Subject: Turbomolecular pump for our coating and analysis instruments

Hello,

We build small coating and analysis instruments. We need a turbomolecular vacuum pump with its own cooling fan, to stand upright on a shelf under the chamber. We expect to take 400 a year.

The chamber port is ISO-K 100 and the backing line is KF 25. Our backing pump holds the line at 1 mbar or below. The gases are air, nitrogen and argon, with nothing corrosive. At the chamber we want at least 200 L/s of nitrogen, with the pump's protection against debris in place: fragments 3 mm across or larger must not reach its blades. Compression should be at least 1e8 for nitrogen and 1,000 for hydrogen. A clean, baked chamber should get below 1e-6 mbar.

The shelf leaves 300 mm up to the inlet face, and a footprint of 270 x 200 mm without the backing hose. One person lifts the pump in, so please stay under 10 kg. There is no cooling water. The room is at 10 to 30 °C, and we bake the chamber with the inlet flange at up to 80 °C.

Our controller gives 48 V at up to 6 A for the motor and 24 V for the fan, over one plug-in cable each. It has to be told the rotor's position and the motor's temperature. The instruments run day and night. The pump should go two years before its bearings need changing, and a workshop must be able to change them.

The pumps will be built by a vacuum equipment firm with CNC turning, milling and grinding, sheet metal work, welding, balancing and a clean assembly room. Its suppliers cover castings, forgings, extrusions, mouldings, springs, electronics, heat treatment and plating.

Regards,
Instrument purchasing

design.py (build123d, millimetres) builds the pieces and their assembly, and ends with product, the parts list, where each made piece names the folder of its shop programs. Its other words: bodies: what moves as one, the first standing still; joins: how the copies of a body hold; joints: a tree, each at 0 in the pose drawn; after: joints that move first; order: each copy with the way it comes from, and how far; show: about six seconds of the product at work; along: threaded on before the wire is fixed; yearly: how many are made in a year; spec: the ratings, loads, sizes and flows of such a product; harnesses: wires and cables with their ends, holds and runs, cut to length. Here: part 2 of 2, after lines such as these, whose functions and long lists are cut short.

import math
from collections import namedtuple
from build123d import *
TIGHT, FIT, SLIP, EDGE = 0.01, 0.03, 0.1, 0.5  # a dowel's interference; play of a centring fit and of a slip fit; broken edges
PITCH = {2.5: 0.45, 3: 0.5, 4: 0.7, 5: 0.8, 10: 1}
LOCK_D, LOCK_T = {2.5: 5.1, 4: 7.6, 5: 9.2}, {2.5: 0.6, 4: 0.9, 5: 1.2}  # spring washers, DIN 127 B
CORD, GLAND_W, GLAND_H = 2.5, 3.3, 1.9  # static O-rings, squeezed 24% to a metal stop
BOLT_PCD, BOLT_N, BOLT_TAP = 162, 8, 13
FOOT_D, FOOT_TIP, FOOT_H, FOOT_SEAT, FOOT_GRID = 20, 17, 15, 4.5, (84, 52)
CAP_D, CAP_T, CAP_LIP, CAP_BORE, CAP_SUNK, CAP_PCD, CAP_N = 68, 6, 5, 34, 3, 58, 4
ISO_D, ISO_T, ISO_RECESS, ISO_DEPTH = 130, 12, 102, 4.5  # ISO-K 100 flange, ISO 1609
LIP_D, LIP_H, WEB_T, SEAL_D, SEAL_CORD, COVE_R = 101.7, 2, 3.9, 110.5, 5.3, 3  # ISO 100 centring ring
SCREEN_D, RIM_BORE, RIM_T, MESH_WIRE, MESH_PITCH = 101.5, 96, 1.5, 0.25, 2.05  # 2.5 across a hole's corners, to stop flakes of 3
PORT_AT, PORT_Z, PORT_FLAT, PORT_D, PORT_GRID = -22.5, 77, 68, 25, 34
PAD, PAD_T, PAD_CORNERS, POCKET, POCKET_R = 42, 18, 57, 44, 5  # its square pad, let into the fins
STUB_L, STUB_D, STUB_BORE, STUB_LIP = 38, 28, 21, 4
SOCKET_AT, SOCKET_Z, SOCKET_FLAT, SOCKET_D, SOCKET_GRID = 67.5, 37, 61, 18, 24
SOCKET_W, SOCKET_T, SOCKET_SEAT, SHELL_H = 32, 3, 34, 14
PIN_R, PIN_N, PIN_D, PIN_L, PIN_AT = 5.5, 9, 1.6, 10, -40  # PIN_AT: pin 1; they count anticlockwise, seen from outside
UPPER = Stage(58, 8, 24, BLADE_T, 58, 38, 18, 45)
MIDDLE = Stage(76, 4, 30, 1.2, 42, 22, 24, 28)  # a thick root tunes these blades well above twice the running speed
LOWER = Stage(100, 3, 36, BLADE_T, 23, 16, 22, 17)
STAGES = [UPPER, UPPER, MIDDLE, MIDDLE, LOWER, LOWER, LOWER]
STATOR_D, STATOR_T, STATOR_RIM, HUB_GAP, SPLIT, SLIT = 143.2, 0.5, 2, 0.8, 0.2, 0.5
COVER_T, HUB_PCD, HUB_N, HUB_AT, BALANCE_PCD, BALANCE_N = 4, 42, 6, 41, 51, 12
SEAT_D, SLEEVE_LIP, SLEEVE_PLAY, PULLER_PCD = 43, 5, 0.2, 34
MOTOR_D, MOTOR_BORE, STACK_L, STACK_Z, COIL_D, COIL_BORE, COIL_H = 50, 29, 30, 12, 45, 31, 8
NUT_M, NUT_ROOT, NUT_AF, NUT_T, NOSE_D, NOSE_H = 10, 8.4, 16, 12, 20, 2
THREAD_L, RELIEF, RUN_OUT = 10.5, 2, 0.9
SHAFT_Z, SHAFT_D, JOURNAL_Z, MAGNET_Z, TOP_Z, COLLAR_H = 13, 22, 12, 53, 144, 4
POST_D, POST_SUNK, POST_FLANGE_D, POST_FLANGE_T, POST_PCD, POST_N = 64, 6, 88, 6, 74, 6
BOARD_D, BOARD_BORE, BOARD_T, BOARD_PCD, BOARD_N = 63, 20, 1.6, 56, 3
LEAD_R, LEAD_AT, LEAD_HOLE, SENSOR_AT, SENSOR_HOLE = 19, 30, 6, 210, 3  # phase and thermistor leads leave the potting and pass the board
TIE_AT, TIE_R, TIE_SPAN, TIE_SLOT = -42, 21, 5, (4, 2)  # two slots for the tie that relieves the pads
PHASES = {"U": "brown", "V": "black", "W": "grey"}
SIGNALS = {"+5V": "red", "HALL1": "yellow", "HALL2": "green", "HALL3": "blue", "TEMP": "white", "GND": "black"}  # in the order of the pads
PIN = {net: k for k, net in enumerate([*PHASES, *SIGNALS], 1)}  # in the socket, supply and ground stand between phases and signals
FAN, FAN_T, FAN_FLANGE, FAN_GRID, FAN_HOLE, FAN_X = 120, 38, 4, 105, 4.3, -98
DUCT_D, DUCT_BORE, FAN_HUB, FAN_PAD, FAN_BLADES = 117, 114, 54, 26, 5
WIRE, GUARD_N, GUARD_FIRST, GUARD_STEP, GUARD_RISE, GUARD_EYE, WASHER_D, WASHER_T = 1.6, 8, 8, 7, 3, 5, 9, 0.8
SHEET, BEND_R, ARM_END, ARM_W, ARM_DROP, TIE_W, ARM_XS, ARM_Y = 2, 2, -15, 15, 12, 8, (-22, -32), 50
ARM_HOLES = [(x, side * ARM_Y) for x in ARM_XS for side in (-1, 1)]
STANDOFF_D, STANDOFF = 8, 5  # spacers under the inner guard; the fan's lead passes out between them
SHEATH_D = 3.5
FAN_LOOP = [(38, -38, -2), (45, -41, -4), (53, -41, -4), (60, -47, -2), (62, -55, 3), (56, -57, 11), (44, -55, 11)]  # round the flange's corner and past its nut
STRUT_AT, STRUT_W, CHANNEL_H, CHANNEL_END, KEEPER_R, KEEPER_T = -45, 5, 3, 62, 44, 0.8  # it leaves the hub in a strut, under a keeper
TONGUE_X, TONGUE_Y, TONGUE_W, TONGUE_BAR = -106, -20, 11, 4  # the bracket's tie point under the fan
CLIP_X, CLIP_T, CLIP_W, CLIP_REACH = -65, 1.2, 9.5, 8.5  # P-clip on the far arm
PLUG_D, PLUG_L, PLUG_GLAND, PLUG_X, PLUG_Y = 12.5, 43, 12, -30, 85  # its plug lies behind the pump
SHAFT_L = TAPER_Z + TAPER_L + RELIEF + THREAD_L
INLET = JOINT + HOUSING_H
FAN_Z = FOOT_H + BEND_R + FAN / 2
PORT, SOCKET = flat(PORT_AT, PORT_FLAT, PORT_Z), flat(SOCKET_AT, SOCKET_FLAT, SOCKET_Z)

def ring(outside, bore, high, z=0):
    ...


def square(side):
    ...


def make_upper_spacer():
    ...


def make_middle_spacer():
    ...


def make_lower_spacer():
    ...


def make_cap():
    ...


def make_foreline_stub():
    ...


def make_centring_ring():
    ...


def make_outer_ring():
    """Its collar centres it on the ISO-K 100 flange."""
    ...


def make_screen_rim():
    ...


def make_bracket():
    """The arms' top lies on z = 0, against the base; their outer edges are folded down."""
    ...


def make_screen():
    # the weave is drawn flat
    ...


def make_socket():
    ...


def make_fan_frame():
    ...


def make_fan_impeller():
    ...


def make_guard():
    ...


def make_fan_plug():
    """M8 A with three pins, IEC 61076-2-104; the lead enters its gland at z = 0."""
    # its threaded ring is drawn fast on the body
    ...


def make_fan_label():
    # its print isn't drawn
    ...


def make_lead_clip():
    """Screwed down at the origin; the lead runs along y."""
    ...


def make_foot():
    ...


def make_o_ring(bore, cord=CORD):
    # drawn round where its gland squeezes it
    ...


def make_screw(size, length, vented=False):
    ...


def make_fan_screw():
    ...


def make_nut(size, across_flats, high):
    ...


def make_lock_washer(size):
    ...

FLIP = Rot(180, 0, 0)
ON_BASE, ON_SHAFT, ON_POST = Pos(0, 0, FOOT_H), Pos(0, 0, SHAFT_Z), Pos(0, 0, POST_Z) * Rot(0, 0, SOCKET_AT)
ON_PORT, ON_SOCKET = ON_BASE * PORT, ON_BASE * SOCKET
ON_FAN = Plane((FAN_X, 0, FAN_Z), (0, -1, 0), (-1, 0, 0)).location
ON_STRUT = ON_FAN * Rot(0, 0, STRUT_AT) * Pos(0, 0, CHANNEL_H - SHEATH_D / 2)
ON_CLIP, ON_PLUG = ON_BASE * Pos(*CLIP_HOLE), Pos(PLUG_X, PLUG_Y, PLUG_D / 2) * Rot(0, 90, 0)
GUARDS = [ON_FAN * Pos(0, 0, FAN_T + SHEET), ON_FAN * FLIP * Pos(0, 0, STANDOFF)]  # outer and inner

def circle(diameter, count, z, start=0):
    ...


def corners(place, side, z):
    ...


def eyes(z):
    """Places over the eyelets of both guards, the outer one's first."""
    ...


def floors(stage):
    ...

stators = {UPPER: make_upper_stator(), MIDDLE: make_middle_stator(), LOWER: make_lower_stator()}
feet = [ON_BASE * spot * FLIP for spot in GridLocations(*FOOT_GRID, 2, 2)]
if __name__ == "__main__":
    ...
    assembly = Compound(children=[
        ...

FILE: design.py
        *[p * stators[MIDDLE] for z in floors(MIDDLE) for p in circle(0, 2, z)],  # Middle stator
        *[p * stators[LOWER] for z in floors(LOWER) for p in circle(0, 2, z)],  # Lower stator
        *[Pos(0, 0, z + STATOR_T) * make_upper_spacer() for z in floors(UPPER)],  # Upper spacer
        *[Pos(0, 0, z + STATOR_T) * make_middle_spacer() for z in floors(MIDDLE)],  # Middle spacer
        *[Pos(0, 0, z + STATOR_T) * make_lower_spacer() for z in floors(LOWER)],  # Lower spacer
        ON_BASE * make_cap(),  # Cap-1
        ON_BASE * Pos(0, 0, GLAND_H / 2) * make_o_ring(SEAT_D),  # Cap O-ring-1
        *[ON_BASE * p * FLIP * make_screw(4, 12) for p in circle(CAP_PCD, CAP_N, -CAP_T)],  # Cap screw
        ON_PORT * make_foreline_stub(),  # Foreline stub-1
        ON_PORT * Pos(0, 0, -GLAND_H / 2) * make_o_ring(PORT_D),  # Stub O-ring-1
        *[p * make_screw(4, 25) for p in corners(ON_PORT, PORT_GRID, PAD_T)],  # Stub screw
        ON_SOCKET * make_socket(),  # Socket-1
        ON_SOCKET * Pos(0, 0, -GLAND_H / 2) * make_o_ring(SOCKET_D),  # Socket O-ring-1
        *[p * make_screw(3, 8) for p in corners(ON_SOCKET, SOCKET_GRID, SOCKET_T)],  # Socket screw
        Pos(0, 0, INLET - ISO_DEPTH) * make_screen(),  # Screen-1
        Pos(0, 0, INLET - ISO_DEPTH + MESH_WIRE) * make_screen_rim(),  # Screen rim-1
        Pos(0, 0, INLET + WEB_T / 2) * make_centring_ring(),  # Centring ring-1
        Pos(0, 0, INLET + WEB_T / 2) * make_o_ring(SEAL_D, SEAL_CORD),  # Inlet O-ring-1
        Pos(0, 0, INLET) * make_outer_ring(),  # Outer ring-1
        *[p * make_foot() for p in feet],  # Foot
        *[p * Pos(0, 0, FOOT_SEAT) * make_screw(4, 12) for p in feet],  # Foot screw
        ON_BASE * make_bracket(),  # Bracket-1
        *[Pos(x, y, FOOT_H - SHEET) * FLIP * make_lock_washer(4) for x, y in ARM_HOLES],  # Bracket washer
        *[Pos(x, y, FOOT_H - SHEET - LOCK_T[4]) * FLIP * make_screw(4, 10) for x, y in ARM_HOLES],  # Bracket screw
        ON_FAN * make_fan_frame(),  # Fan frame-1
        ON_FAN * make_fan_impeller(),  # Fan impeller-1
        *[p * make_guard() for p in GUARDS],  # Guard
        *[p * ring(STANDOFF_D, FAN_HOLE, STANDOFF) for p in corners(GUARDS[1], FAN_GRID, -STANDOFF)],  # Guard spacer
        *[p * ring(WASHER_D, FAN_HOLE, WASHER_T) for p in eyes(WIRE)],  # Guard washer
        *[p * make_lock_washer(4) for p in eyes(WIRE + WASHER_T)],  # Fan washer
        *[p * make_fan_screw() for p in eyes(WIRE + WASHER_T + LOCK_T[4])],  # Fan screw
        *[p * FLIP * make_nut(4, 7, 3.2) for p in corners(ON_FAN, FAN_GRID, FAN_T - FAN_FLANGE) + corners(ON_FAN * FLIP, FAN_GRID, -FAN_FLANGE)],  # Fan nut
        Pos(FAN_X - FAN_T / 2, 0, FAN_Z + FAN / 2) * make_fan_label(),  # Fan label-1
        ON_PLUG * make_fan_plug(),  # Fan plug-1
        ON_CLIP * make_lead_clip(),  # Lead clip-1
        ON_CLIP * Pos(0, 0, 2 * CLIP_T) * ring(WASHER_D, FAN_HOLE, WASHER_T),  # Clip washer-1
        ON_CLIP * Pos(0, 0, 2 * CLIP_T + WASHER_T) * make_lock_washer(4),  # Clip lock washer-1
        ON_CLIP * Pos(0, 0, 2 * CLIP_T + WASHER_T + LOCK_T[4]) * make_screw(4, 10),  # Clip screw-1
    ])


def made(material, finish, *names, **more):
    return {name: {"folder": name.lower().replace(" ", "_"), "material": material, "finish": finish, **more} for name in names}


def thread(size, start, end, male=True):
    return {"male": male, "d": size, "pitch": PITCH[size], "from": [0, 0, start], "to": [0, 0, end]}


def bought(name, material="stainless steel 304", finish="stainless", **more):
    return {"bought": name, "material": material, "finish": finish, **more}


def seal(size):
    return bought(f"ORING {size}", "rubber FKM", "#5a2c26 rubber")


def lock(size, grams):
    return bought(f"spring lock washer M{size}, DIN 127 B, {size + SLIP} x {LOCK_D[size]} x {LOCK_T[size]}", grams=grams)


def vented(kind, size, length, grams, start=0):
    return bought(f"vented {kind} M{size} x {length} for vacuum, A2-70", grams=grams, threads=[thread(size, -start, -length)])


def copies(name, count):
    return [f"{name}-{k + 1}" for k in range(count)]


def put(names, way, travel):
    return {"put": [names] if isinstance(names, str) else names, "from": list(way), "travel": travel}


def screwed(name, count, way, travel):
    return [put(copies(f"{name} {part}", count), way, travel) for part in ("washer", "screw")]


def point(place, *at):
    return list((place * Pos(*at)).position)


def room(angle, radius, drop):
    """A point of the wiring room, so far under the Hall board."""
    return point(ON_POST * Rot(0, 0, angle), radius, 0, -BOARD_T - drop)


def potted(angle, pitch):
    """Leads that come out of the winding's potting, which holds them."""
    return {"on": "Motor winding-1", "by": "lead", "at": room(angle, LEAD_R, COIL_H - STACK_Z - BOARD_T), "out": BELOW, "pitch": pitch}


def cups(nets):
    """The socket's solder cups for these nets; a PVDF sleeve is shrunk over each joint."""
    pins = {str(PIN[net]): point(ON_SOCKET * circle(2 * PIN_R, PIN_N, -PIN_L, PIN_AT)[PIN[net] - 1]) for net in nets}
    middle = [sum(axis) / len(pins) for axis in zip(*pins.values())]
    return {"on": "Socket-1", "by": "solder", "at": middle, "out": list(-SOCKET_WAY), "pins": pins, "amps": 10}


ABOVE, BELOW, LEFT, RIGHT, BACK = (0, 0, 1), (0, 0, -1), (-1, 0, 0), (1, 0, 0), (0, 1, 0)
PORT_WAY, SOCKET_WAY, STRUT_WAY = Plane(PORT).z_dir, Plane(SOCKET).z_dir, Plane(ON_STRUT).x_dir
MOTOR = "frameless brushless motor 50 x 30, two poles, potted for vacuum with a 10k thermistor in the winding, 48 V, 250 W, 33000 rpm"
FAN_UNIT = "axial fan 120 x 120 x 38, 24 V, 185 m3/h"
TOP_UNIT = "angular contact bearing 7003, 17 x 35 x 10, 15 deg, P4, ceramic balls, vacuum grease"
BOTTOM_UNIT = "angular contact bearing 7001, 12 x 28 x 8, 15 deg, P4, ceramic balls, vacuum grease"
SPINNING = ["Rotor-1", "Hub cover-1", "Shaft-1", "Motor magnet-1", "Shaft collar-1", "Upper bearing inner ring-1", "Lower bearing inner ring-1",
            *copies("Shaft nut", 2), *copies("Cover screw", HUB_N), *copies("Balance screw", 3)]
STACKING = [step for name, stage in (("Lower", LOWER), ("Middle", MIDDLE), ("Upper", UPPER)) for k in range(STAGES.count(stage), 0, -1) for step in (
    put(f"{name} stator-{2 * k - 1}", (0, 1, 0), 90), put(f"{name} stator-{2 * k}", (0, -1, 0), 90), put(f"{name} spacer-{k}", ABOVE, 80))]

product = {
    "name": "Turbomolecular vacuum pump with fan",
    "yearly": 400,
    "pieces": {
        **made("aluminium 6061-T6", "satin aluminium", "Housing", "Base"),
        **made("aluminium 6061-T6", "aluminium", "Post", "Cap", "Foreline stub", "Drag sleeve", "Centring ring", "Outer ring",
               "Hub cover", "Upper spacer", "Middle spacer", "Lower spacer"),
        **made("aluminium 7075-T6", "aluminium", "Rotor"),
        **made("aluminium 5052-H32", "aluminium", "Upper stator", "Middle stator", "Lower stator"),
        **made("alloy steel 42CrMo4", "ground steel", "Shaft", threads=[thread(NUT_M, z, z + THREAD_L) for z in (0, SHAFT_L - THREAD_L)]),
        **made("stainless steel 304", "stainless", "Shaft nut", threads=[thread(NUT_M, 0, NUT_T, male=False)]),
        **made("stainless steel 304", "stainless", "Shaft collar", "Upper sleeve", "Lower sleeve", "Screen rim", "Bracket"),
        **made("FR4", "green", "Hall board"),
        "Motor stack": bought(MOTOR, "laminated silicon steel", "steel", grams=220),
        "Motor winding": bought(MOTOR, "copper, potted", "copper", grams=120),
        "Motor magnet": bought(MOTOR, "samarium-cobalt magnet in a steel sleeve", "nickel", grams=150),
        "Upper bearing outer ring": bought(TOP_UNIT, "stainless steel 440C", "ground steel", grams=18),
        "Upper bearing inner ring": bought(TOP_UNIT, "stainless steel 440C", "ground steel", grams=18),
        "Lower bearing outer ring": bought(BOTTOM_UNIT, "stainless steel 440C", "ground steel", grams=10),
        "Lower bearing inner ring": bought(BOTTOM_UNIT, "stainless steel 440C", "ground steel", grams=9),
        "Wave spring": bought("crest-to-crest wave spring, 29.5 x 24.5 x 0.4, 7.1 high when free, 90 N at 3.5", "stainless spring steel 301", grams=1.9, flexible=True),
        "Screen": bought("woven wire mesh disc 101.5, wire 0.25 at 2.05 pitch, 77% open", grams=3),
        "Socket": bought("hermetic circular connector, keyed panel socket with square flange, 9 pins with solder cups for AWG 18 to 26, 60 V, 10 A", finish="nickel", grams=40),
        "Fan frame": bought(FAN_UNIT, "pbt, glass-filled", "black plastic", grams=180),
        "Fan impeller": bought(FAN_UNIT, "pbt, glass-filled, on a steel ring magnet", "black plastic", grams=124),
        "Fan plug": bought("circular cable plug M8 A, 3 pins, straight, 60 V, 3 A", "PA6", "black plastic", grams=6),
        "Lead clip": bought("nylon P-clip for a cable of 3.5, 9.5 wide, for M4", "PA6", "black plastic", grams=0.4),
        "Clip screw": bought("ISO4762 M4x10"), "Clip washer": bought("ISO7089 M4"), "Clip lock washer": lock(4, 0.2),
        "Guard": bought("wire finger guard for 120 mm fan", "mild steel S235", "chrome", grams=32),
        "Guard spacer": bought("round spacer for M4, 8 x 4.3 x 5", grams=1.4),
        "Fan label": bought("self-adhesive printed aluminium label 34 x 24 x 0.3: don't lift by the fan, lift with both hands under the lowest fin",
                            "aluminium 5052-H32", "aluminium", grams=0.7),
        "Foot": bought("tapered instrument foot, rubber with a moulded-in washer, 20 across, 15 high, for M4", "rubber", "black rubber", grams=4.8),
        "Housing O-ring": seal("146x2.5"), "Stack O-ring": seal("134x5"), "Inlet O-ring": seal("110.5x5.3"), "Post O-ring": seal("101x2"),
        "Cap O-ring": seal("43x2.5"), "Stub O-ring": seal("25x2.5"), "Socket O-ring": seal("18x2.5"),
        "Upper damping ring": seal("39.5x2"), "Lower damping ring": seal("39.5x2"),  # fitted with vacuum grease
        "Housing screw": bought("ISO4762 M5x25"), "Stub screw": bought("ISO4762 M4x25"), "Cap screw": bought("ISO4762 M4x12"),
        "Foot screw": bought("ISO4762 M4x12"), "Bracket screw": bought("ISO4762 M4x10"), "Socket screw": bought("ISO4762 M3x8"),
        "Post screw": vented("socket cap screw", 5, 16, 4.2), "Board screw": vented("socket cap screw", 2.5, 6, 0.5),
        "Cover screw": vented("countersunk socket screw", 4, 10, 1.3, start=2.5), "Balance screw": vented("set screw", 3, 4, 0.15),
        "Dowel": bought("ISO2338 3x10"), "Board dowel": bought("ISO2338 2x6"),
        "Fan screw": bought("ISO7045 M4x16"), "Guard washer": bought("ISO7089 M4"), "Fan nut": bought("ISO4032 M4"),
        "Housing washer": lock(5, 0.4), "Post washer": lock(5, 0.4), "Board washer": lock(2.5, 0.07),
        "Bracket washer": lock(4, 0.2), "Fan washer": lock(4, 0.2),
    },
    "bodies": {
        "frame": ["Base-1"],
        "rotor": SPINNING,
        "impeller": ["Fan impeller-1"],
    },
    "joins": [
        ["Motor stack-1", "Post-1", "press"], ["Motor magnet-1", "Shaft-1", "glue"], ["Dowel-1", "Base-1", "press"],
        ["Upper bearing inner ring-1", "Shaft-1", "press"], ["Lower bearing inner ring-1", "Shaft-1", "press"],
        ["Rotor-1", "Shaft-1", "press"], ["Hub cover-1", "Rotor-1", "press"], *[[dowel, "Post-1", "press"] for dowel in copies("Board dowel", 2)],
        ["Screen rim-1", "Screen-1", "weld"],  # spot welds
        ["Fan label-1", "Fan frame-1", "glue"],
        ["Balance screw-3", "Shaft nut-1", "glue"],  # vacuum epoxy, on the foreline side; those in the cover are tightened on the rotor's face
        *[[loose, "Housing-1", "rests"] for loose in ("Screen-1", "Centring ring-1", "Outer ring-1")],  # until the chamber shuts them in
    ],
    "joints": [
        {"name": "rotor", "type": "hinge", "on": "frame", "moves": "rotor", "at": [0, 0, SHAFT_Z + TOP_Z], "axis": BELOW},
        {"name": "fan", "type": "hinge", "on": "frame", "moves": "impeller", "at": [FAN_X, 0, FAN_Z], "axis": LEFT},
    ],
    # Fuse and current limits are in the controller. Phases and signals loop to opposite sides of the shroud, in PEEK braid;
    # the loops let the socket stand 50 off its flat for soldering.
    "harnesses": [
        {"name": "Phases", "after": "Hall board-1",
         "ends": {"motor": potted(LEAD_AT, 1.7), "socket": cups(PHASES)},
         "runs": [{"via": ["motor", 105, room(LEAD_AT, LEAD_R, 1), room(48, 24, 6), room(75, 28, 5), room(100, 24, 10), room(85, 15, 16),
                           room(25, 18, 15), room(7, 32, 11), "socket"], "cover": "braid"}],
         "wires": [[net, f"motor.{k}", f"socket.{PIN[net]}", f"AWG18 PTFE {colour}", 5.2] for k, (net, colour) in enumerate(PHASES.items(), 1)]},
        {"name": "Signals", "after": "Hall board-1",
         "ends": {"board": {"board": "Hall board-1", "ref": "J1", "out": BELOW}, "socket": cups(SIGNALS)},
         "holds": {"PEEK tie": {"tie": "Hall board-1", "at": room(TIE_AT, TIE_R, 1.6), "along": list(SOCKET_WAY.rotate(Axis.Z, TIE_AT - 90))}},
         "runs": [["board", 20, "PEEK tie"],
                  {"via": ["PEEK tie", 110, room(-85, 27, 2), room(-120, 23, 9), room(-90, 14, 17), room(-35, 18, 16),
                           room(-5, 32, 11), "socket"], "cover": "white braid"}],
         "wires": [[net, f"board.{k}", f"socket.{PIN[net]}", f"AWG26 PTFE {colour}", 0.02] for k, (net, colour) in enumerate(SIGNALS.items(), 1)]},
        {"name": "Thermistor", "after": "Board screw-1",
         "ends": {"motor": potted(SENSOR_AT, 0.9), "board": {"board": "Hall board-1", "ref": "R2", "out": BELOW}},
         "runs": [{"via": ["motor", 25, room(SENSOR_AT, LEAD_R, 2), room(195, 21, 7), "board"], "cover": "twisted"}],
         "wires": [[net, f"motor.{k}", f"board.{k}", "AWG26 PTFE violet", 0.001] for k, net in enumerate(("TEMP", "GND"), 1)]},
        {"name": "Fan", "after": "Lead clip-1",  # its sleeved leads come out under the inner guard, turn round the flange's near corner and pass under the duct
         "ends": {"fan": {"on": "Fan frame-1", "by": "lead", "at": point(ON_STRUT, FAN_HUB / 2, 0), "out": list(STRUT_WAY), "pitch": 1.5,
                          "row": list(Plane(ON_STRUT).y_dir)},
                  "plug": {"on": "Fan plug-1", "drawn": "Fan plug-1", "by": "M8 3", "at": point(ON_PLUG, 0, 0, PLUG_GLAND), "out": LEFT}},
         "holds": {"keeper": {"by": "Fan frame-1", "at": point(ON_STRUT, KEEPER_R, 0), "along": list(STRUT_WAY)},
                   "tie": {"tie": "Bracket-1", "at": point(ON_BASE, TONGUE_X - TONGUE_BAR / 2, TONGUE_Y, -SHEET - SHEATH_D / 2), "along": BACK},
                   "clip": {"by": "Lead clip-1", "at": point(ON_CLIP, CLIP_REACH, 0, CLIP_T + SHEATH_D / 2), "along": BACK, "after": "Clip screw-1"}},
         "runs": [["fan", KEEPER_R - FAN_HUB / 2, "keeper"],
                  {"via": ["keeper", 95, *[point(ON_FAN, *p) for p in FAN_LOOP], "tie", 86, "clip", 70, "plug"], "cover": "sleeve"}],
         "wires": [["+24V", "fan.1", "plug.1", "0.25 mm2 red", 0.3], ["0V", "fan.2", "plug.3", "0.25 mm2 black", 0.3]]},
    ],
    "order": [  # O-rings are stretched on, and the pump is turned over for work from below
        {"put": ["Base-1"]},
        {"group": "motor", "steps": [
            {"put": ["Post-1"]}, put(["Motor stack-1", "Motor winding-1"], BELOW, 60), put(copies("Board dowel", 2), BELOW, 20),
            put("Hall board-1", BELOW, 20), *screwed("Board", BOARD_N, BELOW, 20), put("Post O-ring-1", ABOVE, 90)]},
        put("@motor", ABOVE, 80), *screwed("Post", POST_N, ABOVE, 120),  # as the post goes down, a cord draws its nine wires out of the socket's bore
        # the O-ring goes over the wires; they are soldered outside, and fed back as the socket is seated
        put("Socket O-ring-1", SOCKET_WAY, 40), put("Socket-1", SOCKET_WAY, 40), put(copies("Socket screw", 4), SOCKET_WAY, 40),
        {"group": "upper seat", "steps": [{"put": ["Upper sleeve-1"]}, put("Upper damping ring-1", BELOW, 10), put("Upper damping ring-2", ABOVE, 10)]},
        put("@upper seat", ABOVE, 20),
        {"group": "spindle", "steps": [
            {"put": ["Shaft-1"]}, put("Motor magnet-1", BELOW, 100), put(["Upper bearing outer ring-1", "Upper bearing inner ring-1"], ABOVE, 60)]},
        put("@spindle", ABOVE, 170),  # a mandrel on its lower thread leads the magnet through the stator
        put("Wave spring-1", BELOW, 30),
        {"group": "lower bearing", "steps": [
            {"put": ["Lower sleeve-1"]}, put(["Lower bearing outer ring-1", "Lower bearing inner ring-1"], BELOW, 20),
            put("Lower damping ring-1", ABOVE, 10), put("Lower damping ring-2", BELOW, 10)]},
        put("@lower bearing", BELOW, 30), put("Shaft nut-1", BELOW, 20),
        put("Stub O-ring-1", PORT_WAY, 30), put("Foreline stub-1", PORT_WAY, 30), put(copies("Stub screw", 4), PORT_WAY, 50),
        put(copies("Foot", 4), BELOW, 20), put(copies("Foot screw", 4), BELOW, 30),
        put("Dowel-1", ABOVE, 60), put("Stack O-ring-1", ABOVE, 80), put("Drag sleeve-1", ABOVE, 100),
        put("Shaft collar-1", ABOVE, 50), put("Rotor-1", ABOVE, 130), put("Shaft nut-2", ABOVE, 30),
        put("Hub cover-1", ABOVE, 10), put(copies("Cover screw", HUB_N), ABOVE, 20),
        *STACKING,
        put("Housing O-ring-1", ABOVE, 120), put("Housing-1", ABOVE, 120), *screwed("Housing", BOLT_N, ABOVE, 160),
        put(copies("Balance screw", 2), ABOVE, 50), put("Balance screw-3", BELOW, 20),
        put("Cap O-ring-1", BELOW, 20), put("Cap-1", BELOW, 30), put(copies("Cap screw", CAP_N), BELOW, 30),
        {"group": "cooler", "steps": [
            {"put": ["Bracket-1"]}, put(["Fan frame-1", "Fan impeller-1"], ABOVE, 130), put("Guard-1", LEFT, 20),
            put(copies("Guard washer", 4), LEFT, 20), *screwed("Fan", 4, LEFT, 30),
            *[{"put": [nut], "path": [[10, 0, 0], [0, -0.4 * spot.position.X, 0]]} for nut, spot in zip(copies("Fan nut", 4), square(FAN_GRID))],
            # the fan's lead is held out sideways while the inner guard goes on
            put(copies("Guard spacer", 4), RIGHT, 20), put("Guard-2", RIGHT, 20), put(copies("Guard washer", 8)[4:], RIGHT, 20),
            *[put(copies(f"Fan {part}", 8)[4:], RIGHT, 30) for part in ("washer", "screw")],
            *[{"put": [nut], "path": [[-10, 0, 0], [0, -0.4 * spot.position.X, 0]]} for nut, spot in zip(copies("Fan nut", 8)[4:], square(FAN_GRID))],
            put("Fan label-1", ABOVE, 20),
            put("Fan plug-1", BACK, 30), *[put(f"{part}-1", ABOVE, 20) for part in ("Lead clip", "Clip washer", "Clip lock washer", "Clip screw")]]},
        {"put": ["@cooler"], "path": [[0, 0, -1], [-80, 0, 0]]}, *screwed("Bracket", 4, BELOW, 30),
        {"group": "screen", "steps": [{"put": ["Screen-1"]}, put("Screen rim-1", ABOVE, 10)]}, put("@screen", ABOVE, 20),
        {"group": "inlet seal", "steps": [{"put": ["Centring ring-1"]}, put("Inlet O-ring-1", ABOVE, 10)]},
        put("@inlet seal", ABOVE, 20), put("Outer ring-1", ABOVE, 20),
    ],
    "show": [{"move": {"fan": 360, "rotor": 180}, "seconds": 2}, {"move": {"fan": 1800, "rotor": 2520}, "seconds": 4, "steady": True}],
    "spec": {
        "mates": [["Housing-1", "ISO-K100 flange", [0, 0, INLET], ABOVE],
                  ["Foreline stub-1", "KF25 flange", list((ON_PORT * Pos(0, 0, STUB_L)).position), list(PORT_WAY)],
                  ["Centring ring-1", "ISO100 ring"]],
        "vacuum": ["Housing-1", "Base-1", "Cap-1", "Foreline stub-1"], "mbar": 3e-7, "bake_c": 100, "range_c": [5, 35],  # baked at the inlet only
        "wetted": ["Housing-1", "Base-1", "Cap-1", "Foreline stub-1", "Socket-1", "Screen-1", "Screen rim-1", "Centring ring-1",
                   "Drag sleeve-1", "Dowel-1", "Post-1", "Motor stack-1", "Motor winding-1", "Hall board-1", *copies("Board dowel", 2), "Wave spring-1",
                   *SPINNING, *[step["put"][0] for step in STACKING],
                   *[f"{end} {part}" for end in ("Upper", "Lower") for part in ("sleeve-1", "bearing outer ring-1", *copies("damping ring", 2))],
                   *[copy for part in ("screw", "washer") for copy in copies(f"Post {part}", POST_N) + copies(f"Board {part}", BOARD_N)],
                   *[f"{name} O-ring-1" for name in ("Inlet", "Housing", "Stack", "Post", "Cap", "Stub", "Socket")]],
        "meets": ["air", "N2", "Ar"],
        "rpm": 33000, "volts": 48, "watts": 250, "grams": 8570,  # full power only while it runs up
        # no overpressure: the gas is at a few mbar or less, with the air's 1 bar outside
        "flows": [{"of": "nitrogen", "bar": 0, "in": [0, 0, INLET - 10], "out": list((ON_PORT * Pos(0, 0, STUB_L - 5)).position)}],
    },
}
